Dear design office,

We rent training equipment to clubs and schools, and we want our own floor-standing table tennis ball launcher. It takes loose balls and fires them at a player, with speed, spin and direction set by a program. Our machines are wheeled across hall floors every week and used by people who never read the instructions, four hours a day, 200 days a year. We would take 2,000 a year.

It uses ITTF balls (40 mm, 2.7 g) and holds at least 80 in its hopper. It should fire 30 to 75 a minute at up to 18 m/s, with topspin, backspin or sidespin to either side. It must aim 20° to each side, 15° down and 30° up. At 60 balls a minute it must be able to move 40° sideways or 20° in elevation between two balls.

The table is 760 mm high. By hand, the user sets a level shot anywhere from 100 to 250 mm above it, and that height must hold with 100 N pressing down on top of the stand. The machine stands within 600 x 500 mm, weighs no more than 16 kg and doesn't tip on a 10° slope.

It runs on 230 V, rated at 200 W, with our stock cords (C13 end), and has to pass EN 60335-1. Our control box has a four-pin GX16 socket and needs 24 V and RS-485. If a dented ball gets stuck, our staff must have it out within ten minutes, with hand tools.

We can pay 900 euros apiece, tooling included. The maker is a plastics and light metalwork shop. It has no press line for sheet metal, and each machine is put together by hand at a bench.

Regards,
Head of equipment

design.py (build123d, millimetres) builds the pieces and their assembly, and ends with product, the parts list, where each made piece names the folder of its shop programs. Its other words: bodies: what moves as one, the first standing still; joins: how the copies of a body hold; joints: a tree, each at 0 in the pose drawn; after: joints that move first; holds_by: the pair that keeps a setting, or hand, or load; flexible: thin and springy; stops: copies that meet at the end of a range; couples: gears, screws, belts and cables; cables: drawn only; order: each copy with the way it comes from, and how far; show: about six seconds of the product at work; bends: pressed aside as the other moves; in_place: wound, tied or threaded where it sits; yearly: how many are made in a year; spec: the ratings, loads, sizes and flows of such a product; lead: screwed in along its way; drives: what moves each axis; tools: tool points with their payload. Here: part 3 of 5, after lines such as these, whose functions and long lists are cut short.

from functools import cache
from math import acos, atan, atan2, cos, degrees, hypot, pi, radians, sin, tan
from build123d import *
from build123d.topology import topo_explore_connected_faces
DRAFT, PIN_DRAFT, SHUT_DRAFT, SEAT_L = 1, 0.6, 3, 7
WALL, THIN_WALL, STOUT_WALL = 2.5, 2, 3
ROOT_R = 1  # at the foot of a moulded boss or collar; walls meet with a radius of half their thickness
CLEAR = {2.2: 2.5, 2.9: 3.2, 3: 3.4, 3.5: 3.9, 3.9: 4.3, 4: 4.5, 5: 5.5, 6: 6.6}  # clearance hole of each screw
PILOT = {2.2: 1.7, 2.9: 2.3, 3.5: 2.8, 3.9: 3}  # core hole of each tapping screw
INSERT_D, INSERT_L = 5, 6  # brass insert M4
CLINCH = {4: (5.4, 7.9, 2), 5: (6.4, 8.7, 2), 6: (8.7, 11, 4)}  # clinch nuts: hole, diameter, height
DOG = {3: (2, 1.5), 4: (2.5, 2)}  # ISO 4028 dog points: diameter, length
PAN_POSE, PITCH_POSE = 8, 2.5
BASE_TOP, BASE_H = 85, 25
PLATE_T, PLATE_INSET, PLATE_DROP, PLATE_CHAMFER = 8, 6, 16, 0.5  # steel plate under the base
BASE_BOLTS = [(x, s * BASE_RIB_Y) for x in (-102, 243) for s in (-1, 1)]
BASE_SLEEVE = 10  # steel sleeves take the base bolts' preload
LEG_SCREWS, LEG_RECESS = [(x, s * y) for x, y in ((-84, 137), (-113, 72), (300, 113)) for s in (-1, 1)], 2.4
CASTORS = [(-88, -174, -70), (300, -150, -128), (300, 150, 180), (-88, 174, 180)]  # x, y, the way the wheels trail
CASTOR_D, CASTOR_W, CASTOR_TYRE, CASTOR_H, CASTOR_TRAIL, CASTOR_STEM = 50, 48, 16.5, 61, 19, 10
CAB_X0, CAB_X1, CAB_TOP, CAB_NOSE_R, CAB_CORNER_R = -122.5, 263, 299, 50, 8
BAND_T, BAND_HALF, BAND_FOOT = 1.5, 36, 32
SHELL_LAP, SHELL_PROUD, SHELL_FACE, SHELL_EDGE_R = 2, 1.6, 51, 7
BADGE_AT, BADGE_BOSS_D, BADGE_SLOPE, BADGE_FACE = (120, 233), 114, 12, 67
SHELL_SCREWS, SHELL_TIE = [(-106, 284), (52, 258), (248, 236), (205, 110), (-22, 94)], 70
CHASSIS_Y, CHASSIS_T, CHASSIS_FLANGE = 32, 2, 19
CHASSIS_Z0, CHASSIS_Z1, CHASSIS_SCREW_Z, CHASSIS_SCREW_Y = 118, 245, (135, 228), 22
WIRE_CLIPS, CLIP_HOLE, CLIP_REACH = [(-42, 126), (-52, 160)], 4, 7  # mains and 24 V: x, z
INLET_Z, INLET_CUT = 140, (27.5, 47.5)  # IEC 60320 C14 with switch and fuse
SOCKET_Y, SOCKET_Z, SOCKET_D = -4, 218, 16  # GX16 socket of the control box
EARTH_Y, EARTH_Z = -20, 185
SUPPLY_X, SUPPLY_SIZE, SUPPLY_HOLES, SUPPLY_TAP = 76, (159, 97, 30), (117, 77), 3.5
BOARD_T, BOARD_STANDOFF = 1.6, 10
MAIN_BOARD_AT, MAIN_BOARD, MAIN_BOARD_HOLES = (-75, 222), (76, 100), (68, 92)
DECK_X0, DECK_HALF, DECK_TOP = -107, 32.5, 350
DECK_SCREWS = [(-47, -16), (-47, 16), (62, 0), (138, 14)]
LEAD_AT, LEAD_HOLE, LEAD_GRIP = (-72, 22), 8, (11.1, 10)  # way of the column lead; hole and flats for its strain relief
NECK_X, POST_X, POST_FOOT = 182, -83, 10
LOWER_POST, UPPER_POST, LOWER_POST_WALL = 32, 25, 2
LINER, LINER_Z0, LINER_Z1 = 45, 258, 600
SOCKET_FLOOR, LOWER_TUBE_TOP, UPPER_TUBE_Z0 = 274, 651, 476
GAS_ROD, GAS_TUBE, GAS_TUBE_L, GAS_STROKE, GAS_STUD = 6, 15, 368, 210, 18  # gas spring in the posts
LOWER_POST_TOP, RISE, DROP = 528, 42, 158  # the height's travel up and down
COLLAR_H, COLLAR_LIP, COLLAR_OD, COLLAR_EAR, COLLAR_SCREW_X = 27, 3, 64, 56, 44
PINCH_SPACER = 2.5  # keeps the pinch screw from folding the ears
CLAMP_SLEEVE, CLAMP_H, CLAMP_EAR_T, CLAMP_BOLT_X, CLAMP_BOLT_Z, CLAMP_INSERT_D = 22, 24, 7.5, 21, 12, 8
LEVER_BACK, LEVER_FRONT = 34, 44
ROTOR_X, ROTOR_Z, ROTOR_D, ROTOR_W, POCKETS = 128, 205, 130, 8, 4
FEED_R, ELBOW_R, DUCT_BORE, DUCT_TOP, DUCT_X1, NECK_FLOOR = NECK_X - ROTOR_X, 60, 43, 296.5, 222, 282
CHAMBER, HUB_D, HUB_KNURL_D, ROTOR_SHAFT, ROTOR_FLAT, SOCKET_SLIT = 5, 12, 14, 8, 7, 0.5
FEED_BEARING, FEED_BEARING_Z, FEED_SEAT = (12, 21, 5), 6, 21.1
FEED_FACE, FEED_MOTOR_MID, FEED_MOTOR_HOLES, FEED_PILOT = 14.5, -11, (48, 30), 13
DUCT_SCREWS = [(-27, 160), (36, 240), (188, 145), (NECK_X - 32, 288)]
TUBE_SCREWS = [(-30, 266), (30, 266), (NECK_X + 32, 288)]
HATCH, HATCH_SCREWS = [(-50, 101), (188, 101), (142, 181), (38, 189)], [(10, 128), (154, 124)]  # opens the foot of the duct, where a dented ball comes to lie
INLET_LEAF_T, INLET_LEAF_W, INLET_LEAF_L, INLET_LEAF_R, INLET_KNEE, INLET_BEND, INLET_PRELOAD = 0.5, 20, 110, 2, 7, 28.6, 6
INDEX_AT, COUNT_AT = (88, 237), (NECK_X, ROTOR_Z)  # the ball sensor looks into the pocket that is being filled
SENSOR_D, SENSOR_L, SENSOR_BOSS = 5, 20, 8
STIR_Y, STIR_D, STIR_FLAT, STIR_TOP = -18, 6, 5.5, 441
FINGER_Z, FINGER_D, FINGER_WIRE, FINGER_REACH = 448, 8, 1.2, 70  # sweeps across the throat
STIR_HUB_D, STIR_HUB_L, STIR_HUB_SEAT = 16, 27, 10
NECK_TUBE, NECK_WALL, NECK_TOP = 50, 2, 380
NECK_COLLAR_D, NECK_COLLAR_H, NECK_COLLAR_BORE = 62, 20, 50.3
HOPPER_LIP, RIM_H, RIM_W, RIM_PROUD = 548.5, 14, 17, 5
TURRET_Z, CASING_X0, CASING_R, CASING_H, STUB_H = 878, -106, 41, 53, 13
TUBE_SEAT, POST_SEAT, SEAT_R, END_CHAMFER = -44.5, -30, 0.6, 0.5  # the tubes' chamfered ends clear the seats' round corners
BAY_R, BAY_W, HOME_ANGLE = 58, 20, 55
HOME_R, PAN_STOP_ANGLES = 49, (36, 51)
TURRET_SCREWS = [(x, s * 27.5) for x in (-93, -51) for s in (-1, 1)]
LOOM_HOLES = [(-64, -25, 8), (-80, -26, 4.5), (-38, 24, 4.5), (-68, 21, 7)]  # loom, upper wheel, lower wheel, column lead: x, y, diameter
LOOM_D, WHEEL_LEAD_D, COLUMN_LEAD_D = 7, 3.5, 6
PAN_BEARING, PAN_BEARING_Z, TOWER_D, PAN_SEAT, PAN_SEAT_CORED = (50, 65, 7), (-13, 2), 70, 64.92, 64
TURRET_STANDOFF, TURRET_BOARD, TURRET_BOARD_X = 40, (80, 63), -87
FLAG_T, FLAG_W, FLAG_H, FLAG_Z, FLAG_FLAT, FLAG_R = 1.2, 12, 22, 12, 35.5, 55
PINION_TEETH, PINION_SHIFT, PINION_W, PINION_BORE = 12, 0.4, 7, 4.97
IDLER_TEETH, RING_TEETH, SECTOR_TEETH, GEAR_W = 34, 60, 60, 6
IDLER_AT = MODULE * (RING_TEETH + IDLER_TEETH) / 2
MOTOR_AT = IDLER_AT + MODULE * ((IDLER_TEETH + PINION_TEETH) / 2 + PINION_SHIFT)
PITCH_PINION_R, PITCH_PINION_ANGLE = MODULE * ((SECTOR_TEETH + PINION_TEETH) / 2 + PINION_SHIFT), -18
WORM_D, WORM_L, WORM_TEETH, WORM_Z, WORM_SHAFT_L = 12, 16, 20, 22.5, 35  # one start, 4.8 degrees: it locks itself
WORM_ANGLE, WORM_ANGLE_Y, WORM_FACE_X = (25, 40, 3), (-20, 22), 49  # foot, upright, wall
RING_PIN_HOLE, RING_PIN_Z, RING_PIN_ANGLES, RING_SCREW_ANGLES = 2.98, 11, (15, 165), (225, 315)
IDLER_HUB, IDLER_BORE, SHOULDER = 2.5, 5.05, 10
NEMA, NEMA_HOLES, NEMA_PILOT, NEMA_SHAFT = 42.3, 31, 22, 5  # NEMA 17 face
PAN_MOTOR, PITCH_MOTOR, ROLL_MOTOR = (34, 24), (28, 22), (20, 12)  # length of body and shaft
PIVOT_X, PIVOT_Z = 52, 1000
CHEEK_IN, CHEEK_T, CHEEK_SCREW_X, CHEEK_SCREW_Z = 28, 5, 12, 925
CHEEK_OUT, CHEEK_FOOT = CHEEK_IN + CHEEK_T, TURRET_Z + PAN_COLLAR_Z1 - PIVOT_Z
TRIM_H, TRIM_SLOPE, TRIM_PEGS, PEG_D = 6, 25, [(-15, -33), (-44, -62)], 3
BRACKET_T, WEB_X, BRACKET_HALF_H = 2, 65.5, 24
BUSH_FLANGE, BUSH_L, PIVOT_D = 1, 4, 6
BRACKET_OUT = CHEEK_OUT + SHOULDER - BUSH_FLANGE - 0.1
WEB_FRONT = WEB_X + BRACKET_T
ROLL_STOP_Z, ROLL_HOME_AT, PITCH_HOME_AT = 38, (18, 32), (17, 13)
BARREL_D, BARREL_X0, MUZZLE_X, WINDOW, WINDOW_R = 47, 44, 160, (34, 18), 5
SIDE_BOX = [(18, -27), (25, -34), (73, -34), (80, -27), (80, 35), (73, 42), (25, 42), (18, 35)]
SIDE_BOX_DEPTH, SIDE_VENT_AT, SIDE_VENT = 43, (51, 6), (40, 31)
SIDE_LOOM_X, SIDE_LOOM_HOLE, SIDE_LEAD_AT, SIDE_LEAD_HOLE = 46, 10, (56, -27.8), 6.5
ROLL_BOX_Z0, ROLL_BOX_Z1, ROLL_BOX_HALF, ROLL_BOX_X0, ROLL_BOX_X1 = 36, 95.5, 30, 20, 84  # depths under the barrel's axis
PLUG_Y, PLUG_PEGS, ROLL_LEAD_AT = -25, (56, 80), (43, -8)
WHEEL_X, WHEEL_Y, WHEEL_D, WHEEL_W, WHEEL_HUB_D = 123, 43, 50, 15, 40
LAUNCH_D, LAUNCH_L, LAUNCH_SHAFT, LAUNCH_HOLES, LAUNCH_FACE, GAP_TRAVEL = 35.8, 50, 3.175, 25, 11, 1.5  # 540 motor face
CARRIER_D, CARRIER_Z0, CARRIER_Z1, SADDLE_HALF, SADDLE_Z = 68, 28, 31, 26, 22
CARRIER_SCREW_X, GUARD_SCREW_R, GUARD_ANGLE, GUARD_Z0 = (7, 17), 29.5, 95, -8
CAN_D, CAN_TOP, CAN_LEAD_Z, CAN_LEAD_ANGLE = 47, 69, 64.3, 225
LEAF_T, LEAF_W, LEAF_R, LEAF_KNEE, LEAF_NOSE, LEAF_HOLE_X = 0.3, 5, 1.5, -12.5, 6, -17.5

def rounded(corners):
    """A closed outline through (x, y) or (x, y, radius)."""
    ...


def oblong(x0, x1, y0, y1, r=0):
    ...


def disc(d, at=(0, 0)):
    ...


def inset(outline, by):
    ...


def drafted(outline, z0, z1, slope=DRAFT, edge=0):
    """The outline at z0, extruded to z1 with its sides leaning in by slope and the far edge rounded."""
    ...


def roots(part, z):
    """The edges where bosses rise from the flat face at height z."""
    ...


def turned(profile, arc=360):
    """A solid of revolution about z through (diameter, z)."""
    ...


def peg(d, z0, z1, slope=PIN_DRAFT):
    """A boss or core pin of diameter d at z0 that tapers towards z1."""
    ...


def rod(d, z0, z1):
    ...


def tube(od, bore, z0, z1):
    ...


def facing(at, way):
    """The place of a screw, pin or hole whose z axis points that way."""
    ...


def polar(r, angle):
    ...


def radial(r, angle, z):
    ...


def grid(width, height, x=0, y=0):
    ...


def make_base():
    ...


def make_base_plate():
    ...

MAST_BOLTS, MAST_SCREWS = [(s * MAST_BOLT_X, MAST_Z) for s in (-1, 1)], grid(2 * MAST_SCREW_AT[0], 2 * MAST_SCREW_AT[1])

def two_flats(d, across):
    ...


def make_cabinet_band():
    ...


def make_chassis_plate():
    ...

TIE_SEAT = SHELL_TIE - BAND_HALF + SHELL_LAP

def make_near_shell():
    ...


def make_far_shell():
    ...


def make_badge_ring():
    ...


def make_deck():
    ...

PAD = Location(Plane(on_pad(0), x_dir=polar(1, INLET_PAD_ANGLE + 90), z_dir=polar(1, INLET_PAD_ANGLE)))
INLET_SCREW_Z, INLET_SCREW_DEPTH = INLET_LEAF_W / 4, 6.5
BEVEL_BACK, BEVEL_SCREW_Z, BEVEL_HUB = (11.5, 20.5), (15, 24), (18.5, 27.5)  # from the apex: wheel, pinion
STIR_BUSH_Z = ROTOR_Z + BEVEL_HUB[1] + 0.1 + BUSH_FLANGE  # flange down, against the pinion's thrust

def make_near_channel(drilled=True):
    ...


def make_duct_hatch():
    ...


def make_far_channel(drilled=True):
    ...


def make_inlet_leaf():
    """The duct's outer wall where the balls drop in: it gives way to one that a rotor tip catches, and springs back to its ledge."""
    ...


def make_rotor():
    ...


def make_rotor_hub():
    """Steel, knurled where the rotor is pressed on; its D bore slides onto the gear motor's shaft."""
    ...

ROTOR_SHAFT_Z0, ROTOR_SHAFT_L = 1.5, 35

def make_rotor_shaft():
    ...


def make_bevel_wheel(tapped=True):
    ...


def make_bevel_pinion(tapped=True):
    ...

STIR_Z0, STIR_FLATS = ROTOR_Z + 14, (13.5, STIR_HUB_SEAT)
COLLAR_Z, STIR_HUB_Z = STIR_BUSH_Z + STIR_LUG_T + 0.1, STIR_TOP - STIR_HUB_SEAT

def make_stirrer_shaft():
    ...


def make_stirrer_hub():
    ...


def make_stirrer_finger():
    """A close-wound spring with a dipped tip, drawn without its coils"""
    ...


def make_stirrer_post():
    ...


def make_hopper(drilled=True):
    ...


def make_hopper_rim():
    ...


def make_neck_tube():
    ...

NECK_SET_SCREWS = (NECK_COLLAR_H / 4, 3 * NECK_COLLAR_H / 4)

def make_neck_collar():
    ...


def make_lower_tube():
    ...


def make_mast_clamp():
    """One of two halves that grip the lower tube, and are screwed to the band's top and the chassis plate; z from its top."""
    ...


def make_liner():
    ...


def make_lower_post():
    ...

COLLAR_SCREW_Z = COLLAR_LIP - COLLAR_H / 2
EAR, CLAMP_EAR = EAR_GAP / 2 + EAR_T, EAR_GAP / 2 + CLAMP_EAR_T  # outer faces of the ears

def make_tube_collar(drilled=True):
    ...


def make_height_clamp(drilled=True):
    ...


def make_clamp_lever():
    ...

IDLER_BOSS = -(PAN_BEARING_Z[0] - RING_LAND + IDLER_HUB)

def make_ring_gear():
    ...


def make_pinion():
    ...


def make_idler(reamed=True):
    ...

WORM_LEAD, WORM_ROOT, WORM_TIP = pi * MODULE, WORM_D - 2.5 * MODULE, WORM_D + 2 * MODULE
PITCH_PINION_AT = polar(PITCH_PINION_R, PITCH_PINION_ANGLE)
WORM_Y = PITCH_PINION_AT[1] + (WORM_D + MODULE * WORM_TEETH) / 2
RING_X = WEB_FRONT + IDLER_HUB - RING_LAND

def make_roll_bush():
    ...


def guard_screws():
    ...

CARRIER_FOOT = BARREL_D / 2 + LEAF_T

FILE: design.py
def make_wheel_carrier():
    """x along the barrel from the wheels' line, z along the motor's axis."""
    (x0, x1), floor, middle = CARRIER_SCREW_X, LAUNCH_FACE - THIN_WALL, -WHEEL_Y - 0.25
    saddle = oblong(-SADDLE_HALF, SADDLE_HALF, -18, 18, 4)
    with BuildPart() as carrier:
        with BuildSketch(Plane.XY.offset(CARRIER_Z0)):
            add(disc(CARRIER_D, (0, -WHEEL_Y)))
            add(oblong(-SADDLE_HALF, SADDLE_HALF, -WHEEL_Y, 18, 4))
        extrude(amount=CARRIER_Z1 - CARRIER_Z0)
        add(drafted(saddle, CARRIER_Z0, SADDLE_Z))
        add(drafted(inset(saddle, WALL), SADDLE_Z, CARRIER_Z0, edge=WALL / 2), mode=Mode.SUBTRACT)
        with Locations((0, middle)):
            add(peg(LAUNCH_D + 6.4, CARRIER_Z0, floor))
        fillet(roots(carrier, CARRIER_Z0), WALL / 2)
        Cylinder(BARREL_D / 2, 2 * CARRIER_D, rotation=(0, 90, 0), mode=Mode.SUBTRACT)
        add(drafted(oblong(x0 - 5, x1 + 5, -5, 5, 4.5), CARRIER_Z0, CARRIER_FOOT, 3))
        add(drafted(oblong(x0 - 3.2, x1 + 3.2, -3.2, 3.2, 3), CARRIER_Z1, CARRIER_FOOT + 2.2), mode=Mode.SUBTRACT)
        with Locations((x0, 0), (x1, 0)):
            Hole(CLEAR[3] / 2)
        with Locations((0, middle)):
            add(drafted(disc(LAUNCH_D + 2.4), CARRIER_Z1, LAUNCH_FACE, PIN_DRAFT, edge=THIN_WALL / 2), mode=Mode.SUBTRACT)
        with Locations((0, -WHEEL_Y)), Locations(*guard_screws()):
            Hole(CLEAR[2.9] / 2)
        with BuildSketch(Plane.XY.offset(floor)):  # slots that set the wheel gap from 35 to 38
            for x, d in ((0, 13.2), (-LAUNCH_HOLES / 2, CLEAR[3]), (LAUNCH_HOLES / 2, CLEAR[3])):
                with Locations((x, middle)):
                    SlotCenterToCenter(GAP_TRAVEL, d, rotation=90)
        extrude(amount=THIN_WALL, mode=Mode.SUBTRACT)
    return carrier.part


def make_motor_cover(drilled=True):
    top = CAN_TOP - CARRIER_Z1
    with BuildPart() as cover:
        add(peg(CARRIER_D, 0, THIN_WALL, 3))
        add(drafted(disc(CAN_D + 0.6), 0, top, edge=1.5))
        fillet(roots(cover, THIN_WALL), ROOT_R)
        add(drafted(disc(CAN_D + 0.6 - 2 * THIN_WALL), 0, top - THIN_WALL, edge=THIN_WALL / 2), mode=Mode.SUBTRACT)
        with Locations(*guard_screws()):
            Hole(CLEAR[2.9] / 2)
        with BuildSketch(Plane.XY.offset(top)):  # vents
            with GridLocations(5, 0, 5, 1):
                SlotOverall(22, 2, rotation=90)
        extrude(amount=-THIN_WALL, mode=Mode.SUBTRACT)
        if drilled:
            with Locations(radial(0, CAN_LEAD_ANGLE, CAN_LEAD_Z - CARRIER_Z1)):
                add(rod(WHEEL_LEAD_D + 0.5, CAN_D / 2 - 4, CAN_D), mode=Mode.SUBTRACT)
    return cover.part


def make_guard():
    depth, end = GUARD_Z0 - CARRIER_Z0, GUARD_ANGLE + 5
    with BuildSketch() as band:
        Circle(CARRIER_D / 2)
        Circle(CARRIER_D / 2 - WALL, mode=Mode.SUBTRACT)
        Polygon((0, 0), polar(CARRIER_D, end - 90), polar(CARRIER_D, -end - 90), align=None, mode=Mode.SUBTRACT)
        add(oblong(-CARRIER_D, CARRIER_D, polar(GUARD_SCREW_R, end - 90)[1], CARRIER_D), mode=Mode.SUBTRACT)
    with BuildPart() as guard:
        add(drafted(band.sketch, 0, depth, PIN_DRAFT))
        with Locations(*guard_screws()):
            add(peg(6.6, 0, -14))
            add(peg(PILOT[2.9] + 0.2, 0, -14), mode=Mode.SUBTRACT)
    return guard.part


HUB_BOSS_D, HUB_BOSS_L, HUB_BORE, HUB_RECESS_D, HUB_RECESS = 12, 6, 3.2, 34, 2.5
WHEEL_HUB = [(HUB_BOSS_D - 1, -WHEEL_W / 2 - HUB_BOSS_L), (HUB_BOSS_D, 0.5 - WHEEL_W / 2 - HUB_BOSS_L), (HUB_BOSS_D, -WHEEL_W / 2), (WHEEL_HUB_D, -WHEEL_W / 2), (WHEEL_HUB_D, WHEEL_W / 2 - 0.5), (WHEEL_HUB_D - 1, WHEEL_W / 2)]
HUB_SCREW_Z = -(WHEEL_W + HUB_BOSS_L) / 2
HUB_WAYS, HUB_WAY_D = [(s * LAUNCH_HOLES / 2, 0) for s in (-1, 1)], 6.5  # a key reaches the motor's screws through them, to set the wheel gap


def make_wheel_hub():
    with BuildPart() as hub:
        add(turned([(0, WHEEL_HUB[0][1]), *WHEEL_HUB, (0, WHEEL_W / 2)]))
        Hole(HUB_BORE / 2)
        add(rod(HUB_RECESS_D, WHEEL_W / 2 - HUB_RECESS, WHEEL_W / 2), mode=Mode.SUBTRACT)
        add(peg(HUB_BORE + 1, WHEEL_W / 2 - HUB_RECESS, WHEEL_W / 2 - HUB_RECESS - 1, 45), mode=Mode.SUBTRACT)
        with Locations(*HUB_WAYS):
            Hole(HUB_WAY_D / 2)
        with Locations(facing((0, 0, HUB_SCREW_Z), (0, -1, 0))):
            add(rod(3, 0, HUB_BOSS_D), mode=Mode.SUBTRACT)
    return hub.part


def make_tread():
    with BuildPart() as tread:
        add(tube(WHEEL_D, WHEEL_HUB_D + 0.06, -WHEEL_W / 2, WHEEL_W / 2))
        fillet(tread.edges().filter_by(GeomType.CIRCLE).sort_by(SortBy.RADIUS)[-2:], 1)
    return tread.part


LEAF_ROOT, LEAF_TAIL = CARRIER_SCREW_X[1] + 4, 3.2


def make_detent_leaf():
    t, lean = LEAF_T, LEAF_T * tan(radians(22.5))
    nose = (LEAF_KNEE - LEAF_NOSE, -LEAF_NOSE)
    tail = (nose[0] - LEAF_TAIL, nose[1] + LEAF_TAIL)
    across = t * cos(radians(45))
    with BuildPart() as leaf:
        with BuildSketch(Plane.XZ):
            add(rounded([(LEAF_ROOT, 0), (LEAF_ROOT, t), (LEAF_KNEE - lean, t, LEAF_R + t), (nose[0], nose[1] + 2 * across, LEAF_R), (tail[0] + across, tail[1] + across), tail, (*nose, LEAF_R + t), (LEAF_KNEE, 0, LEAF_R)]))
        extrude(amount=LEAF_W / 2, both=True)
        with Locations(*[(x, 0) for x in CARRIER_SCREW_X]):
            Hole(3.2 / 2)
    return leaf.part


# ================================================================ boards
def board(size, holes):
    with BuildPart() as bare:
        with BuildSketch():
            RectangleRounded(*size, 2)
            with Locations(*holes):
                Circle(3.2 / 2, mode=Mode.SUBTRACT)
        extrude(amount=BOARD_T)
    return bare.part


MAIN_PLUGS = {"supply": (-14, -42), "feed motor": (31, -28), "ball sensor": (31, 4), "index sensor": (31, 20), "control": (-31, 24), "column": (3, 43)}
TURRET_PLUGS = {"loom": (-14, -8), "column": (-23, 4), "wheel 1": (-23, -19), "wheel 2": (-32, 17), "pan motor": (-14, 14), "pan home": (-32, 0)}  # on the underside
PLUG_H = 6
TURRET_BOARD_HOLES = [(x - TURRET_BOARD_X, y) for x, y in TURRET_SCREWS]


def make_main_board():
    return board(MAIN_BOARD, grid(*MAIN_BOARD_HOLES))


def make_turret_board():
    return board(TURRET_BOARD, TURRET_BOARD_HOLES)


# ================================================================ standard parts
CAP_HEAD = {4: (7, 4, 3), 5: (8.5, 5, 4), 6: (10, 6, 5)}  # ISO 4762: diameter, height, key
BUTTON_HEAD = {3: (5.7, 1.65, 2), 4: (7.6, 2.2, 2.5), 5: (9.5, 2.75, 3), 6: (10.5, 3.3, 4)}  # ISO 7380
PAN_HEAD = {2.2: (4.2, 1.8), 2.9: (5.5, 2.4), 3.5: (6.6, 2.9), 3.9: (7.4, 3.2)}
NUT, SENSOR_NUT = {4: (7, 3.2), 5: (8, 4.7), 6: (10, 5.2), 16: (18, 2)}, (7, 2)  # across flats, height
THIN_NUT = {4: (7, 2), 10: (16, 5)}  # ISO 4035


def hexagon(across, z0, z1):
    with BuildPart() as prism:
        with BuildSketch(Plane.XY.offset(z0)):
            RegularPolygon(across / 2, 6, major_radius=False)
        extrude(amount=z1 - z0)
    return prism.part


def shank(d, length):
    return [(0, -length), (0.8 * d, -length), (d, 0.1 * d - length), (d, 0)]


def keyed(profile, key, depth):
    """A turned screw with a hexagon socket in its top."""
    top = profile[-1][1]
    with BuildPart() as screw:
        add(turned(profile))
        add(hexagon(key, top - depth, top), mode=Mode.SUBTRACT)
    return screw.part


def make_cap_screw(d, length):
    head, height, key = CAP_HEAD[d]
    return keyed([*shank(d, length), (head, 0), (head, 0.9 * height), (0.9 * head, height), (0, height)], key, 0.55 * height)


def make_button_screw(d, length):
    head, height, key = BUTTON_HEAD[d]
    return keyed([*shank(d, length), (head, 0), (head, 0.15 * height), (0.9 * head, 0.4 * height), (0.42 * head, height), (0, height)], key, 0.6 * height)


def make_set_screw(d, length):
    return keyed([*shank(d, length), (0, 0)], d / 2, d / 2)


def make_dog_screw(d, length):
    """Its shoulder is at z = 0, its dog point below."""
    dog, reach = DOG[d]
    return keyed([(0, -reach), (dog, -reach), (dog, 0), (d - 0.8, 0), (d, 0.4), (d, length - reach), (0, length - reach)], d / 2, d / 2)


def make_shoulder_screw(d, thread, length):
    head, height = {5: (9, 4), 6: (10, 3)}[d]
    return keyed([*shank(thread, length), (d, 0), (d, SHOULDER), (head, SHOULDER), (head, SHOULDER + height - 0.4), (head - 0.8, SHOULDER + height), (0, SHOULDER + height)], d / 2, 2)


def make_tapping_screw(d, length):
    head, height = PAN_HEAD[d]
    with BuildPart() as screw:
        add(turned([(0, -length), (0.2 * d, -length), (d, 0.8 * d - length), (d, 0), (head, 0), (head, 0.55 * height), (0.65 * head, height), (0, height)]))
        with Locations((0, 0, height)), PolarLocations(0, 2, angular_range=180):
            Box(0.55 * head, 0.12 * head, height, mode=Mode.SUBTRACT)
    return screw.part


def make_hex_bolt(d, length):
    with BuildPart() as bolt:
        add(turned([*shank(d, length), (0, 0)]))
        add(hexagon(NUT[d][0], 0, 4))
    return bolt.part


def make_nut(d, size=None):
    across, height = size or NUT[d]
    with BuildPart() as nut:
        add(hexagon(across, 0, height))
        Hole(d / 2)
    return nut.part


def make_ring(od, bore, z0, z1):
    """A washer, a spacer, an insert, a clinch standoff or a bearing's ring."""
    return tube(od, bore, z0, z1)


def make_dowel(d, length):
    return turned([(0, 0), (0.8 * d, 0), (d, 0.1 * d), (d, length - 0.1 * d), (0.8 * d, length), (0, length)])


def make_clinch_nut(d):
    hole, body, height = CLINCH[d]
    return turned([(d, -0.9), (hole, -0.9), (hole, 0), (body, 0), (body, height), (d, height)])


def make_flanged_insert():
    return turned([(6, 0.3 - CLAMP_EAR_T), (CLAMP_INSERT_D + 0.06, 0.3 - CLAMP_EAR_T), (CLAMP_INSERT_D + 0.06, 0), (12, 0), (12, 1.5), (CLAMP_INSERT_D, 1.5), (CLAMP_INSERT_D, 5), (6, 5)])


def make_standoff():
    with BuildPart() as standoff:
        with BuildSketch():
            RegularPolygon(5.5 / 2, 6, major_radius=False, rotation=30)
        extrude(amount=TURRET_STANDOFF)
        for z in (0, TURRET_STANDOFF - 8):
            add(rod(3, z, z + 8), mode=Mode.SUBTRACT)
    return standoff.part


def make_shell_tie():
    with BuildPart() as tie:
        add(hexagon(NUT[4][0], 0, SHELL_TIE))
        add(turned([*shank(4, INSERT_L), (0, 0)]))
        add(rod(4, SHELL_TIE - 10, SHELL_TIE), mode=Mode.SUBTRACT)
    return tie.part


def make_flanged_bush():
    return turned([(6.04, BUSH_FLANGE - BUSH_L), (7.4, BUSH_FLANGE - BUSH_L), (8.06, -2.5), (8.06, 0), (12, 0), (12, BUSH_FLANGE), (6.04, BUSH_FLANGE)])


def make_shaft_collar():
    with BuildPart() as collar:
        add(tube(12, STIR_D, 0, 8))
        with Locations(facing((0, 0, 4), (0, -1, 0))):
            add(rod(4, 0, 7), mode=Mode.SUBTRACT)
    return collar.part


TUBE_INSERT_L = 15


def make_tube_insert(d):
    return turned([(6, 0), (d + 0.08, 0), (d + 0.08, TUBE_INSERT_L - 1), (d - 2, TUBE_INSERT_L), (d - 6, TUBE_INSERT_L), (d - 6, 8), (6, 8)])


def make_snap_bush(hole, sheet, wall):
    bore, flange = hole - 2 * wall, hole + 2 * wall
    return turned([(bore, 1.2), (flange - 0.5, 1.2), (flange, 0.8), (flange, 0), (hole - 0.1, 0), (hole - 0.1, -sheet - 0.1), (hole + 0.7, -sheet - 0.1), (hole - 0.5, -sheet - 3), (bore, -sheet - 3)])


def make_strain_relief():
    hole, flats = LEAD_GRIP
    with BuildPart() as bush:
        add(turned([(0, 0), (hole - 0.2, 0), (hole - 0.2, -BAND_T - 0.1), (hole + 1, -BAND_T - 0.1), (hole - 1.8, -9), (0, -9)]))
        Box(2 * hole, flats - 0.2, 3 * hole, mode=Mode.INTERSECT)
        add(drafted(two_flats(hole + 3, flats + 2.4), 0, 6, 0, edge=0.8))
        Hole(COLUMN_LEAD_D / 2)
    return bush.part


def make_wire_clip():
    """It snaps into the chassis plate; its loop lies about x."""
    with BuildPart() as clip:
        add(turned([(0, CLIP_REACH), (4, CLIP_REACH), (4, 1.2), (9, 1.2), (9, 0), (CLIP_HOLE - 0.1, 0), (CLIP_HOLE - 0.1, -CHASSIS_T - 0.1), (CLIP_HOLE + 0.7, -CHASSIS_T - 0.1), (CLIP_HOLE - 1, -CHASSIS_T - 3), (0, -CHASSIS_T - 3)]))
        with Locations(radial(0, 0, CLIP_REACH)):
            add(rod(8, -2.5, 2.5))
            Hole(2.8)
    return clip.part


def make_cable_tie(d, width):
    """Drawn tight on a cable of diameter d."""
    across = 1.8 * width
    with BuildPart() as tie:
        add(tube(d + 0.8 * width, d, (across - width) / 2, (across + width) / 2))
        add(drafted(oblong(-width, width, d / 2 + 0.2, d / 2 + 1.4 * width, 0.3 * width), 0, across, 0))
    return tie.part


# ================================================================ bought units
CASTOR_AXLE, CASTOR_SEAT, CASTOR_PIN = CASTOR_D / 2 - CASTOR_H, 3, 8


def make_castor_stem():
    with BuildPart() as stem:
        add(turned([(0, -25), (CASTOR_PIN, -25), (CASTOR_PIN, 0), (CASTOR_STEM, 0), (CASTOR_STEM, 14), (CASTOR_STEM - 2, 15), (0, 15)]))
        add(hexagon(16, -CASTOR_SEAT, 0))
    return stem.part


def make_castor_hood():
    gap, axle = CASTOR_W - 2 * CASTOR_TYRE, facing((CASTOR_TRAIL, 0, CASTOR_AXLE), (0, 1, 0))
    with BuildPart() as hood:
        with BuildSketch(Plane.XZ):
            with Locations((CASTOR_TRAIL, CASTOR_AXLE)):
                Circle(CASTOR_D / 2 + 3)
                Rectangle(3 * CASTOR_D, 3 * CASTOR_D, rotation=10, align=(Align.CENTER, Align.MAX), mode=Mode.SUBTRACT)
        extrude(amount=CASTOR_W / 2 - 0.5, both=True)
        fillet(hood.edges().filter_by(GeomType.CIRCLE), 1.5)
        add(rod(gap + 3, -CASTOR_SEAT - 0.2, -CASTOR_SEAT - 25))
        with Locations((CASTOR_TRAIL + 24, 0, CASTOR_AXLE + 14)):  # the brake lever, drawn fixed and off
            Box(13, CASTOR_W / 2, 3.5)
        with Locations(axle):
            add(rod(0.6 * CASTOR_D, -gap / 2, gap / 2))
            for s in (-1, 1):
                add(rod(CASTOR_D + 2, s * gap / 2, s * CASTOR_W / 2), mode=Mode.SUBTRACT)
            add(rod(6.2, -gap, gap), mode=Mode.SUBTRACT)
        add(rod(CASTOR_PIN + 0.2, 0, -25.1), mode=Mode.SUBTRACT)
    return hood.part


def make_castor_wheels():
    out, inside = CASTOR_W / 2, CASTOR_W / 2 - CASTOR_TYRE + 0.3
    half = [(6, inside), (CASTOR_D, inside), (CASTOR_D, out), (CASTOR_D - 9, out), (CASTOR_D - 10, out - 1), (0, out - 0.3)]
    with BuildPart() as wheels:
        add(turned([(d, -z) for d, z in half[::-1]] + half))
        fillet(wheels.edges().filter_by(GeomType.CIRCLE).group_by(SortBy.RADIUS)[-1], 2.5)
    return wheels.part


def stepper_socket(length, size=NEMA):
    """Where a stepper's lead is plugged in."""
    return 0, -size / 2 - 3, 4.5 - length

def make_stepper(length, size=NEMA, holes=NEMA_HOLES):
    with BuildPart() as motor:
        for corner, z0, z1 in ((4.5, 0, -7), (6, -7, 8 - length), (4.5, 8 - length, -length)):
            with BuildSketch(Plane.XY.offset(z0)) as outline:
                Rectangle(size, size)
                chamfer(outline.vertices(), corner * (size - holes) / (NEMA - NEMA_HOLES))
            extrude(amount=z1 - z0)
        add(rod(NEMA_PILOT, 0, 2))
        with Locations(stepper_socket(length, size)):
            Box(12, 4, 5, align=(Align.CENTER, Align.MIN, Align.CENTER))
        with Locations(*grid(holes, holes)):
            add(rod(3, 0, -4.5), mode=Mode.SUBTRACT)
        Hole((NEMA_SHAFT + 0.2) / 2)  # open at the back, where an anvil bears on the shaft while its gear is pressed on
    return motor.part


def make_motor_shaft(d, length, inside=6.9):
    return turned([(0, -inside), (d, -inside), (d, length - 0.3), (d - 0.6, length), (0, length)])


def make_stepper_shaft(body, length):
    return make_motor_shaft(NEMA_SHAFT, length, body - 1)


GAS_FOOT, GAS_TOP = CAB_TOP + 8, TURRET_Z + POST_SEAT - 8  # where its studs enter the posts' inserts


def make_gas_rod():
    length = GAS_TOP - GAS_TUBE_L - GAS_FOOT + RISE + 15
    return turned([*shank(GAS_ROD, GAS_STUD), (GAS_ROD, length), (0, length)])


def make_gas_tube():
    """It hangs from its stud, which points to -z."""
    return turned([*shank(GAS_ROD, GAS_STUD), (GAS_TUBE - 2, 0), (GAS_TUBE, 1), (GAS_TUBE, GAS_TUBE_L - 1), (GAS_TUBE - 2, GAS_TUBE_L), (GAS_ROD + 0.1, GAS_TUBE_L),
                   (GAS_ROD + 0.1, GAS_TUBE_L - GAS_STROKE - 15), (0, GAS_TUBE_L - GAS_STROKE - 15)])


LAUNCH_SHAFT_L, LAUNCH_TAG = 25, 12


def make_launch_motor():
    with BuildPart() as motor:
        add(turned([(0, -LAUNCH_L - 4.5), (13, -LAUNCH_L - 4.5), (13, -LAUNCH_L), (LAUNCH_D - 1, -LAUNCH_L), (LAUNCH_D - 1, 7 - LAUNCH_L), (LAUNCH_D, 7 - LAUNCH_L),
                    (LAUNCH_D, -0.9), (LAUNCH_D - 1.8, 0), (13, 0), (13, 4.5), (0, 4.5)]))
        add(rod(LAUNCH_SHAFT + 0.1, 4.5, -7), mode=Mode.SUBTRACT)
        with PolarLocations(LAUNCH_TAG, 1, start_angle=-CAN_LEAD_ANGLE), Locations((0, 0, -LAUNCH_L)):  # its two tags, sleeved
            Box(5, 10, 10)
        with Locations(*[(s * LAUNCH_HOLES / 2, 0) for s in (-1, 1)]):
            add(rod(3, 0, -4), mode=Mode.SUBTRACT)
    return motor.part


GEARBOX, FEED_CAN, FEED_SHAFT_L = (58, 40, 33), (31.5, 52), 15
FEED_MOTOR_BACK = FEED_MOTOR_MID - GEARBOX[0] / 2 - FEED_CAN[1]


def make_feed_motor():
    length, width, height = GEARBOX
    with BuildPart() as motor:
        add(drafted(oblong(FEED_MOTOR_MID - length / 2, FEED_MOTOR_MID + length / 2, -width / 2, width / 2, 3), 0, -height, 0))
        add(rod(FEED_PILOT, 0, 1))
        with Locations(facing((FEED_MOTOR_BACK, 0, -height / 2), (1, 0, 0))):
            add(turned([(0, -2.4), (12.6, -2.4), (12.6, 0), (FEED_CAN[0] - 3, 0), (FEED_CAN[0], 1.5), (FEED_CAN[0], FEED_CAN[1]), (0, FEED_CAN[1])]))
        with Locations(*[(FEED_MOTOR_BACK, s * 10.5, -height / 2) for s in (-1, 1)]):  # tags
            Box(10, 0.5, 2.8)
        add(rod(ROTOR_SHAFT + 0.1, 1, 1.9 - height), mode=Mode.SUBTRACT)
        with Locations(*grid(*FEED_MOTOR_HOLES, FEED_MOTOR_MID)):
            add(rod(4, 0, -6), mode=Mode.SUBTRACT)
    return motor.part


def make_feed_motor_shaft():
    with BuildPart() as shaft:
        add(rod(ROTOR_SHAFT, 2 - GEARBOX[2], FEED_SHAFT_L))
        with Locations((ROTOR_FLAT, 0, FEED_SHAFT_L)):
            Box(ROTOR_SHAFT, ROTOR_SHAFT, 24, mode=Mode.SUBTRACT)
    return shaft.part


TERMINAL_X, TERMINAL_Z, TERMINAL_PITCH = 8.5 - SUPPLY_SIZE[0] / 2, 17, 9.5
TERMINAL_Y = [40.75 - k * TERMINAL_PITCH for k in range(7)]  # L, N, earth, 0 V twice, 24 V twice


def make_supply():
    length, width, height = SUPPLY_SIZE
    end, mid = 17 - length / 2, TERMINAL_Y[3]
    with BuildPart() as supply:
        add(drafted(oblong(end, length / 2, -width / 2, width / 2), 0, height, 0))
        add(drafted(oblong(-length / 2, end, -width / 2, width / 2), 0, 4, 0))
        add(drafted(oblong(end - 15, end, mid - 34, mid + 34), 0, TERMINAL_Z, 0))
        with Locations((end - 7.5, mid, TERMINAL_Z)), GridLocations(0, TERMINAL_PITCH, 1, 8):  # barriers
            Box(15, 1.5, 16)
        with Locations(*[(TERMINAL_X, y) for y in TERMINAL_Y]):
            add(rod(6.6, TERMINAL_Z, TERMINAL_Z + 2.5))
        with Locations((8.5, 0, height)), GridLocations(8, 0, 16, 1):  # vents
            Box(3, 76, 2, mode=Mode.SUBTRACT)
        with Locations(*grid(*SUPPLY_HOLES)):
            add(rod(3, 0, SUPPLY_TAP), mode=Mode.SUBTRACT)
    return supply.part


def make_terminal_cover():
    return drafted(oblong(TERMINAL_X - 6.5, TERMINAL_X + 8.5, TERMINAL_Y[3] - 34, TERMINAL_Y[3] + 34), TERMINAL_Z + 8, TERMINAL_Z + 9.2, 0)


INLET_PINS_Y, ROCKER_Y, INLET_BEHIND = -13.5, 14, 24
INLET_TABS = [(-7, INLET_PINS_Y - 2), (7, INLET_PINS_Y - 2), (0, INLET_PINS_Y + 2), *grid(8, 7, 0, ROCKER_Y)]


def coupler_outline(by=0):
    """The mouth of an IEC 60320 C14 inlet."""
    x, y = 12.3 - by, 8.3 - by
    return rounded([(-x, -y), (x, -y), (x, y - 5), (x - 5, y), (5 - x, y), (-x, y - 5)])


def make_inlet():
    width, height = INLET_CUT
    with BuildPart() as inlet:
        add(drafted(oblong(-15.5, 15.5, -25.75, 25.75, 2), 0, 3, 0))
        add(drafted(oblong(0.2 - width / 2, width / 2 - 0.2, 0.2 - height / 2, height / 2 - 0.2, 2.3), 0, -INLET_BEHIND, 0))
        with Locations((0, INLET_PINS_Y)):
            add(drafted(coupler_outline(), 3, -13.5, 0), mode=Mode.SUBTRACT)
        with Locations((0, ROCKER_Y, 3)):
            Box(19.2, 13, 18, mode=Mode.SUBTRACT)
        with Locations((0, 0.3, 3)):  # fuse drawer
            Box(24, 8, 1, mode=Mode.SUBTRACT)
        with Locations(*[(x, y, -INLET_BEHIND) for x, y in INLET_TABS]):
            Box(0.8, 4.8, 16)
        with BuildSketch(Plane.XZ):  # snaps
            for s in (-1, 1):
                add(rounded([(s * (width / 2 - 0.5), -BAND_T - 0.1), (s * (width / 2 + 0.6), -BAND_T - 0.1), (s * (width / 2 - 0.5), -BAND_T - 7)]))
        extrude(amount=4, both=True)
    return inlet.part


BOOT_Z, BOOT_WALL, BOOT_EXIT, BOOT_STRETCH = (-10, -52), 2, 9, 0.7  # it is drawn before it is stretched over the inlet


def make_inlet_boot():
    x, y = (side / 2 - 0.2 - BOOT_STRETCH for side in INLET_CUT)
    with BuildPart() as boot:
        add(drafted(oblong(-x - BOOT_WALL, x + BOOT_WALL, -y - BOOT_WALL, y + BOOT_WALL, 2.3 + BOOT_WALL), *BOOT_Z, 0, edge=2))
        add(drafted(oblong(-x, x, -y, y, 2.3), BOOT_Z[0], BOOT_Z[1] + BOOT_WALL, 0), mode=Mode.SUBTRACT)
        Hole(BOOT_EXIT / 2)
    return boot.part


def make_rocker():
    with BuildPart() as rocker:
        with BuildSketch(Plane.XZ):
            Polygon((-8.8, 3.2), (-8.2, -3), (8.2, -3), (8.8, 3.2), (0, 1.8), align=None)
        extrude(amount=6.45, both=True)
    return rocker.part


COUPLER_L, CORD_D, CONTROL_D = 45, 6, 5


def make_cord_coupler():
    with BuildPart() as coupler:
        add(drafted(coupler_outline(-0.02), -13.5, 3.5, 0))
        add(drafted(oblong(-13, 13, -9, 9, 3), 3.5, 30, 6))
        add(peg(11, 30, COUPLER_L, 5))
    return coupler.part


def make_mains_plug():
    with BuildPart() as plug:
        add(turned([(0, 0), (36.8, 0), (36.8, 17.5), (39.5, 17.5), (39.5, 21.5), (17, 38), (12, 38), (9, 62), (0, 62)]))
        with Locations((-9.5, 0), (9.5, 0)):
            add(turned([(0, -19), (3, -19), (4.8, -17.5), (4.8, 0), (0, 0)]))
    return plug.part


SOCKET_BACK, CONTROL_PLUG_L = 12, 40


def make_control_socket():
    return turned([(0, -SOCKET_BACK), (9, -SOCKET_BACK), (9, -7.5), (SOCKET_D, -7.5), (SOCKET_D, -2.5), (19, -2.5), (19, 0), (SOCKET_D, 0), (SOCKET_D, 11.5), (13.2, 11.5), (13.2, 1), (0, 1)])


def make_control_plug():
    return turned([(0, 1), (12.9, 1), (12.9, 11.7), (SOCKET_D, 11.7), (SOCKET_D, 4.5), (19, 4.5), (19, 15), (17, 15), (17, 29), (11, 32), (11, CONTROL_PLUG_L), (0, CONTROL_PLUG_L)])


LUG_T, LUG_L, EARTH_WASHER = 0.75, 17, 0.5


def make_earth_lug():
    with BuildPart() as lug:
        add(tube(8, 4.3, 0, LUG_T))
        add(drafted(oblong(3, 8, -1.4, 1.4), 0, LUG_T, 0))
        with Locations(facing((0, 0, 1.65), (1, 0, 0))):
            add(rod(4.3, 7, LUG_L))
    return lug.part


def make_sensor():
    """M5 barrel sensor; its face is at z = 0."""
    return turned([(0, -SENSOR_L), (3.5, -SENSOR_L), (SENSOR_D, 1 - SENSOR_L), (SENSOR_D, -0.3), (SENSOR_D - 0.6, 0), (0, 0)])


HEAD_PLUG = (40, 9, 9)


def make_head_plug():
    length, width, height = HEAD_PLUG
    with BuildPart() as plug:
        add(drafted(oblong(-length / 2, length / 2, -width / 2, width / 2, 1), 0, height, 0, edge=0.8))
        with Locations((0, 0, height)):  # latch
            Box(14, 4, 3)
        with Locations(*[(x - sum(PLUG_PEGS) / 2, 0) for x in PLUG_PEGS]):
            add(turned([(0, 0), (PEG_D - 0.2, 0), (PEG_D - 0.2, -THIN_WALL - 0.1), (PEG_D + 0.7, -THIN_WALL - 0.1), (PEG_D - 0.8, -THIN_WALL - 2.6), (0, -THIN_WALL - 2.6)]))
    return plug.part


# ================================================================ places
UP, DOWN, FRONT, REAR, NEAR, FAR = (0, 0, 1), (0, 0, -1), (1, 0, 0), (-1, 0, 0), (0, -1, 0), (0, 1, 0)
SIDE, FLIP = Rot(90, 0, 0), Rot(180, 0, 0)
TURRET = Pos(0, 0, TURRET_Z)
NECK = TURRET * Rot(0, 0, PAN_POSE)
PIVOT = NECK * Pos(PIVOT_X, 0, PIVOT_Z - TURRET_Z)
HEAD = PIVOT * Rot(0, -PITCH_POSE, 0)
BARREL = HEAD * Rot(0, 90, 0)
CARRIERS = [HEAD * Pos(WHEEL_X, 0, 0) * Rot(a, 0, 0) for a in (0, 180)]
WHEELS = [carrier * Pos(0, -WHEEL_Y, 0) for carrier in CARRIERS]
LAUNCHERS = [wheel * Pos(0, 0, LAUNCH_FACE) * FLIP for wheel in WHEELS]
CASTOR_AT = [Pos(x, y, CASTOR_H) * Rot(0, 0, a) for x, y, a in CASTORS]
FEED = SIDE * Pos(ROTOR_X, ROTOR_Z)
STIRRER = Pos(ROTOR_X, STIR_Y)
STIRRER_FLAT = STIRRER * Rot(0, 0, -90)
LEVER = SIDE * Pos(POST_X + CLAMP_BOLT_X, LOWER_POST_TOP + CLAMP_BOLT_Z)
INLET = Location(Plane((CAB_X0, 0, INLET_Z), x_dir=NEAR, z_dir=REAR))
SOCKET = facing((CAB_X0 + BAND_T, SOCKET_Y, SOCKET_Z), REAR)
EARTH = Location(Plane((CAB_X0 + BAND_T + EARTH_WASHER, EARTH_Y, EARTH_Z), x_dir=DOWN, z_dir=FRONT))
MAINS_PLUG, BOX_PLUG = facing((-452, 124, 19.8), (0.1, -1, 0)), facing((-195, 150, 9.5), (-0.4, -1, 0))
MAIN = SIDE * Pos(*MAIN_BOARD_AT, BOARD_STANDOFF - CHASSIS_Y - CHASSIS_T)
UPPER_BOARD = TURRET * Pos(TURRET_BOARD_X, 0, STOUT_WALL + TURRET_STANDOFF)
PAN_RING, PAN_IDLER = TURRET * Pos(0, 0, PAN_BEARING_Z[0]) * FLIP, TURRET * Pos(-IDLER_AT, 0, -IDLER_BOSS) * FLIP
PAN_DRIVE = TURRET * Pos(-MOTOR_AT, 0, STOUT_WALL) * FLIP
FLAG = NECK * Rot(0, 0, HOME_ANGLE) * Pos(FLAG_FLAT, 0, FLAG_Z)
PLATE = HEAD * SIDE * Pos(0, 0, BRACKET_OUT)
PITCH_SHAFT = PLATE * Pos(PITCH_PINION_AT)
PITCH_DRIVE = PLATE * Location(Plane((WORM_FACE_X, WORM_Y, WORM_Z), x_dir=UP, z_dir=REAR))
WORM_Z0 = PITCH_MOTOR[1] - WORM_L
WORM_TURN = Rot(0, 0, -90 - 360 * (WORM_FACE_X - WORM_Z0 - PITCH_PINION_AT[0]) / WORM_LEAD)
WORM_WHEEL_TURN = Rot(0, 0, -degrees(GEAR_W / (WORM_D * WORM_TEETH)))
PITCH_PINION_TURN = Rot(0, 0, PITCH_PINION_ANGLE + (PITCH_PINION_ANGLE + PITCH_POSE - 180 / SECTOR_TEETH) * SECTOR_TEETH / PINION_TEETH)
MAST, INLET_LEAF = Pos(0, 0, CAB_TOP - BAND_T), SIDE * PAD
CLIPS = [Location(Plane((x, CHASSIS_Y, z), x_dir=along, z_dir=NEAR)) for (x, z), along in zip(WIRE_CLIPS, ((1, 0, -0.4), (-0.6, 0, 1)))]
WHEEL_LEADS = [wheel * Rot(0, 0, CAN_LEAD_ANGLE) * Pos(0, 0, CAN_LEAD_Z) for wheel in WHEELS]
ROLL_RING, ROLL_IDLER, ROLL_DRIVE = BARREL * Pos(0, 0, RING_X), BARREL * Pos(IDLER_AT, 0, WEB_FRONT), BARREL * Pos(MOTOR_AT, 0, WEB_X)
HOME_SENSORS = [TURRET * Pos(*polar(HOME_R, HOME_ANGLE), FLAG_Z - 1), HEAD * facing((PITCH_HOME_AT[0], CHEEK_OUT + 1, PITCH_HOME_AT[1]), NEAR), HEAD * facing((RING_X + RING_PIN_Z - 2.5, *ROLL_HOME_AT), FRONT)]
FEED_SENSORS = [SIDE * Pos(*at, z) * FLIP for at, z in ((INDEX_AT, CHAMBER + 0.5), (COUNT_AT, DUCT_BORE / 2 + 0.5))]
SENSOR_NUTS = [*[place * Pos(0, 0, 0.5 - SENSOR_BOSS) * FLIP for place in FEED_SENSORS], HOME_SENSORS[0] * Pos(0, 0, 1 - FLAG_Z) * FLIP,
               HEAD * facing((PITCH_HOME_AT[0], BRACKET_OUT, PITCH_HOME_AT[1]), FAR), HEAD * facing((WEB_FRONT, *ROLL_HOME_AT), FRONT)]
HEAD_PLUG_AT = BARREL * Pos(sum(PLUG_PEGS) / 2, PLUG_Y, ROLL_BOX_X0) * FLIP
LOOM_ENTRY = HEAD * Pos(SIDE_LOOM_X, -BRACKET_OUT - BRACKET_T - SIDE_BOX_DEPTH / 2, SIDE_BOX[1][1])
TIES = [TURRET * Pos(x, y, STOUT_WALL - CASING_H) for x, y, _ in LOOM_HOLES]
IDLER_TURN = Rot(0, 0, 180 / IDLER_TEETH)


if __name__ == "__main__":
    m3x5, m3x6, m3x8, m3x10, m3x12 = (make_button_screw(3, length) for length in (5, 6, 8, 10, 12))
    m4x6, m4x8, m4x12, m4x20 = (make_button_screw(4, length) for length in (6, 8, 12, 20))
    m5x10, m5x70, m6x30, m4x45, shell_tie = make_button_screw(5, 10), make_cap_screw(5, 70), make_cap_screw(6, 30), make_cap_screw(4, 45), make_shell_tie()
    cover_screw, clamp_screw = make_tapping_screw(2.9, 13), make_tapping_screw(3.5, 16)
    deck_screw, lever_screw, side_screw = make_tapping_screw(3.9, 9.5), make_tapping_screw(2.2, 6.5), make_tapping_screw(2.9, 9.5)
    set_m3x3, set_m3, set_m3x6, set_m4 = make_set_screw(3, 3), make_set_screw(3, 4), make_set_screw(3, 6), make_set_screw(4, 5)
    nut_m4, castor_nut, clinch_m4, clinch_m6 = make_nut(4), make_nut(CASTOR_STEM, THIN_NUT[CASTOR_STEM]), make_clinch_nut(4), make_clinch_nut(6)
    dog_m3, dog_m4, nut_m6, clinch_m5, inlet_screw = make_dog_screw(3, 6), make_dog_screw(4, 6), make_nut(6), make_clinch_nut(5), make_tapping_screw(2.9, 6.5)
    base_sleeve, mast_clamp, wire_clip = make_ring(BASE_SLEEVE, 6.4, -PLATE_DROP, 0), make_mast_clamp(), make_wire_clip()
    idler_pin, pivot_pin = make_shoulder_screw(5, 4, 5), make_shoulder_screw(PIVOT_D, 5, CHEEK_T)
    insert, standoff, clinch_standoff = make_ring(INSERT_D, 4, -INSERT_L, 0), make_standoff(), make_ring(4.2, 3, 0, BOARD_STANDOFF)
    bush, shaft_collar, dowel, sensor, lead_tie = make_flanged_bush(), make_shaft_collar(), make_dowel(3, 14), make_sensor(), make_cable_tie(WHEEL_LEAD_D, 1.8)
    feed_outer, feed_inner = make_ring(FEED_BEARING[1], 15.1, 0, FEED_BEARING[2]), make_ring(14.9, FEED_BEARING[0], 0, FEED_BEARING[2])
    pan_outer, pan_inner = make_ring(PAN_BEARING[1], 56.2, 0, PAN_BEARING[2]), make_ring(56, PAN_BEARING[0], 0, PAN_BEARING[2])
    castor_stem, castor_hood, castor_wheels = make_castor_stem(), make_castor_hood(), make_castor_wheels()
    launch_motor, launch_shaft = make_launch_motor(), make_motor_shaft(LAUNCH_SHAFT, LAUNCH_SHAFT_L)
    badge_ring, ring_gear, pinion, idler, roll_bush = make_badge_ring(), make_ring_gear(), make_pinion(), make_idler(), make_roll_bush()
    carrier, motor_cover, guard, hub, tread, leaf = make_wheel_carrier(), make_motor_cover(), make_guard(), make_wheel_hub(), make_tread(), make_detent_leaf()
    assembly = Compound(children=[
        Pos(0, 0, BASE_TOP) * make_base(),  # Base-1
        Pos(0, 0, CASTOR_H) * make_base_plate(),  # Base plate-1
        *[Pos(x, y, BASE_TOP - LEG_RECESS) * m4x20 for x, y in LEG_SCREWS],  # Leg screw
        *[facing((x, y, CASTOR_H), DOWN) * m6x30 for x, y in BASE_BOLTS],  # Base bolt
        *[Pos(x, y, BASE_TOP) * base_sleeve for x, y in BASE_BOLTS],  # Base sleeve
        *[place * castor_stem for place in CASTOR_AT],  # Castor stem
        *[Pos(x, y, CASTOR_H + PLATE_T) * castor_nut for x, y, _ in CASTORS],  # Castor nut
        *[place * castor_hood for place in CASTOR_AT],  # Castor hood
        *[place * facing((CASTOR_TRAIL, 0, CASTOR_AXLE), FAR) * castor_wheels for place in CASTOR_AT],  # Castor wheels
        Pos(SUPPLY_X, 0, BASE_TOP) * make_supply(),  # Power supply-1
        Pos(SUPPLY_X, 0, BASE_TOP) * make_terminal_cover(),  # Terminal cover-1
        *[facing((x, y, BASE_TOP - STOUT_WALL), DOWN) * m3x6 for x, y in grid(*SUPPLY_HOLES, SUPPLY_X)],  # Supply screw

        Location() * make_cabinet_band(),  # Cabinet band-1
        *[Pos(x, y, BASE_TOP + BAND_T) * clinch_m6 for x, y in BASE_BOLTS],  # Clinch nut
        INLET * make_inlet(),  # Mains inlet-1
        INLET * make_inlet_boot(),  # Inlet boot-1
        INLET * Pos(0, ROCKER_Y, 2) * Rot(0, -9, 0) * make_rocker(),  # Mains switch rocker-1
        INLET * Pos(0, INLET_PINS_Y) * make_cord_coupler(),  # Cord coupler-1
        MAINS_PLUG * make_mains_plug(),  # Mains plug-1
        SOCKET * make_control_socket(),  # Control socket-1
        SOCKET * Pos(0, 0, BAND_T) * make_nut(SOCKET_D),  # Socket nut-1
        *[place * make_control_plug() for place in (SOCKET, BOX_PLUG)],  # Control plug
        EARTH * Pos(0, 0, -BAND_T - EARTH_WASHER) * FLIP * m4x12,  # Earth screw-1
        EARTH * make_ring(8, 4.3, -EARTH_WASHER, 0),  # Toothed washer-1
        *[EARTH * Pos(0, 0, z) * nut_m4 for z in (0, NUT[4][1] + LUG_T)],  # Earth nut
        EARTH * Pos(0, 0, NUT[4][1]) * make_earth_lug(),  # Earth lug-1
        Pos(*LEAD_AT, CAB_TOP) * make_strain_relief(),  # Cable bush-1
        Location() * make_chassis_plate(),  # Chassis plate-1
        *[facing((x, CHASSIS_SCREW_Y, z), way) * m4x6 for x, way in ((CAB_X0, REAR), (CAB_X1, FRONT)) for z in CHASSIS_SCREW_Z],  # Chassis screw
        *[facing((x + way[0] * (BAND_T + CHASSIS_T), CHASSIS_SCREW_Y, z), way) * clinch_m4 for x, way in ((CAB_X0, FRONT), (CAB_X1, REAR)) for z in CHASSIS_SCREW_Z],  # Chassis nut
        *[facing((x, CHASSIS_Y + CHASSIS_T, z), FAR) * clinch_m4 for x, z in DUCT_SCREWS],  # Channel nut
        *[facing((x, CHASSIS_Y + CHASSIS_T, z), FAR) * clinch_m5 for x, z in MAST_BOLTS],  # Mast nut
        *[MAST * Rot(0, 0, a) * mast_clamp for a in (0, 180)],  # Mast clamp
        *[facing((x, -CHASSIS_Y, z), NEAR) * m5x70 for x, z in MAST_BOLTS],  # Mast bolt
        *[Pos(x, y, CAB_TOP) * m5x10 for x, y in MAST_SCREWS],  # Mast screw
        *[place * wire_clip for place in CLIPS],  # Wire clip
        *[MAIN * Pos(x, y, -BOARD_STANDOFF) * clinch_standoff for x, y in grid(*MAIN_BOARD_HOLES)],  # Clinch standoff
        MAIN * make_main_board(),  # Main board-1
        *[MAIN * Pos(x, y, BOARD_T) * m3x6 for x, y in grid(*MAIN_BOARD_HOLES)],  # Main board screw
        SIDE * make_near_shell(),  # Near shell-1
        SIDE * make_far_shell(),  # Far shell-1
        *[SIDE * Pos(x, z, TIE_SEAT) * FLIP * insert for x, z in SHELL_SCREWS],  # Shell insert
        *[SIDE * Pos(x, z, TIE_SEAT) * FLIP * shell_tie for x, z in SHELL_SCREWS],  # Shell tie
        *[facing((x, BAND_HALF - SHELL_LAP + STOUT_WALL, z), FAR) * m4x8 for x, z in SHELL_SCREWS],  # Shell screw
        *[SIDE * Pos(BADGE_AT) * Rot(0, a, 0) * Pos(0, 0, BADGE_FACE) * badge_ring for a in (0, 180)],  # Badge ring
        Pos(0, 0, CAB_TOP) * make_deck(),  # Deck-1
        *[Pos(x, y, CAB_TOP + STOUT_WALL) * deck_screw for x, y in DECK_SCREWS],  # Deck screw

        SIDE * make_near_channel(),  # Near channel-1
        SIDE * make_far_channel(),  # Far channel-1
        *[SIDE * Pos(x, z, 3 * WALL) * m4x45 for x, z in DUCT_SCREWS],  # Channel screw
        *[SIDE * Pos(x, z, 3 * WALL) * clamp_screw for x, z in TUBE_SCREWS],  # Socket screw
        SIDE * make_duct_hatch(),  # Duct hatch-1
        *[SIDE * Pos(at) * insert for at in HATCH_SCREWS],  # Hatch insert
        *[SIDE * Pos(x, z, WALL) * m4x8 for x, z in HATCH_SCREWS],  # Hatch screw
        INLET_LEAF * make_inlet_leaf(),  # Inlet leaf-1
        *[INLET_LEAF * Pos(0, s * INLET_SCREW_Z, INLET_LEAF_T) * inlet_screw for s in (-1, 1)],  # Inlet leaf screw
        FEED * Pos(0, 0, FEED_BEARING_Z) * feed_outer,  # Feed bearing outer ring-1
        FEED * Pos(0, 0, FEED_BEARING_Z) * feed_inner,  # Feed bearing inner ring-1
        FEED * Pos(0, 0, -FEED_FACE) * make_feed_motor(),  # Feed motor-1
        FEED * Pos(0, 0, -FEED_FACE) * make_feed_motor_shaft(),  # Feed motor shaft-1
        *[FEED * Pos(x, z, WALL - FEED_FACE) * m4x8 for x, z in grid(*FEED_MOTOR_HOLES, FEED_MOTOR_MID)],  # Feed motor screw
        FEED * make_rotor(),  # Feed rotor-1
        FEED * make_rotor_hub(),  # Rotor hub-1
        FEED * Pos(0, 0, ROTOR_SHAFT_Z0) * make_rotor_shaft(),  # Rotor shaft-1
        FEED * Pos(0, 0, -STIR_Y) * make_bevel_wheel(),  # Bevel wheel-1
        FEED * radial(ROTOR_FLAT - ROTOR_SHAFT / 2 + 3, 0, BEVEL_SCREW_Z[0] - STIR_Y) * set_m3x3,  # Bevel set screw-1
        *[place * sensor for place in FEED_SENSORS],  # Feed sensor
        STIRRER_FLAT * Pos(0, 0, ROTOR_Z) * make_bevel_pinion(),  # Bevel pinion-1
        STIRRER_FLAT * radial(STIR_FLAT - STIR_D / 2 + 3, 0, ROTOR_Z + BEVEL_SCREW_Z[1]) * set_m3x3,  # Bevel set screw-2
        STIRRER_FLAT * Pos(0, 0, STIR_Z0) * make_stirrer_shaft(),  # Stirrer shaft-1
        STIRRER * Pos(0, 0, STIR_BUSH_Z) * FLIP * bush,  # Stirrer bush-1
        STIRRER * Pos(0, 0, COLLAR_Z) * shaft_collar,  # Shaft collar-1
        STIRRER * radial(STIR_D / 2 + 3, -90, COLLAR_Z + 4) * make_set_screw(4, 3),  # Collar set screw-1
        STIRRER * Pos(0, 0, DECK_TOP) * make_stirrer_post(),  # Stirrer post-1
        STIRRER_FLAT * Pos(0, 0, STIR_HUB_Z) * make_stirrer_hub(),  # Stirrer hub-1
        STIRRER * radial(0, 0, FINGER_Z) * make_stirrer_finger(),  # Stirrer finger-1
        *[place * set_m4 for place in (STIRRER_FLAT * radial(STIR_FLAT - STIR_D / 2 + 5, 0, STIR_TOP - STIR_HUB_SEAT / 2), STIRRER * Pos(0, 0, FINGER_Z + FINGER_D / 2 + 5))],  # Stirrer set screw
        Pos(NECK_X, 0, NECK_FLOOR) * make_neck_tube(),  # Neck tube-1
        Pos(NECK_X, 0, NECK_TOP - NECK_COLLAR_H / 2) * make_neck_collar(),  # Neck collar-1
        *[Pos(NECK_X, 0, NECK_TOP - NECK_COLLAR_H / 2) * radial(NECK_TUBE / 2 + 6, 90, z) * set_m3x6 for z in NECK_SET_SCREWS],  # Neck set screw
        Pos(NECK_X, 0, NECK_TOP) * make_hopper(),  # Hopper-1
        Pos(NECK_X, 0, HOPPER_LIP) * make_hopper_rim(),  # Hopper rim-1

        Pos(0, 0, LINER_Z0) * make_liner(),  # Liner-1
        Pos(0, 0, SOCKET_FLOOR) * make_lower_tube(),  # Lower tube-1
        Pos(POST_X, 0, CAB_TOP) * make_lower_post(),  # Lower post-1
        Pos(POST_X, 0, CAB_TOP) * make_tube_insert(LOWER_POST - 2 * LOWER_POST_WALL),  # Lower post insert-1
        Pos(POST_X, 0, GAS_FOOT) * make_gas_rod(),  # Gas spring rod-1
        facing((POST_X, 0, GAS_TOP), DOWN) * make_gas_tube(),  # Gas spring tube-1
        facing((POST_X, 0, CAB_TOP - BAND_T), DOWN) * nut_m6,  # Post nut-1
        Pos(0, 0, LOWER_TUBE_TOP) * make_tube_collar(),  # Tube collar-1
        facing((COLLAR_SCREW_X, -EAR, LOWER_TUBE_TOP + COLLAR_SCREW_Z), NEAR) * make_button_screw(5, 16),  # Pinch screw-1
        facing((COLLAR_SCREW_X, EAR, LOWER_TUBE_TOP + COLLAR_SCREW_Z), FAR) * make_nut(5),  # Pinch nut-1
        facing((COLLAR_SCREW_X, 0, LOWER_TUBE_TOP + COLLAR_SCREW_Z), FAR) * make_ring(10, 5.3, -PINCH_SPACER / 2, PINCH_SPACER / 2),  # Pinch spacer-1
        Pos(POST_X, 0, LOWER_POST_TOP) * make_height_clamp(),  # Height clamp-1
        LEVER * Pos(0, 0, -CLAMP_EAR) * FLIP * make_flanged_insert(),  # Clamp nut-1
        LEVER * Pos(0, 0, CLAMP_EAR) * make_ring(12, 6.4, 0, 1.6),  # Clamp washer-1
        LEVER * make_clamp_lever(),  # Clamp lever-1
        LEVER * Pos(0, 0, LEVER_BACK + WALL) * make_hex_bolt(6, 50),  # Clamp bolt-1
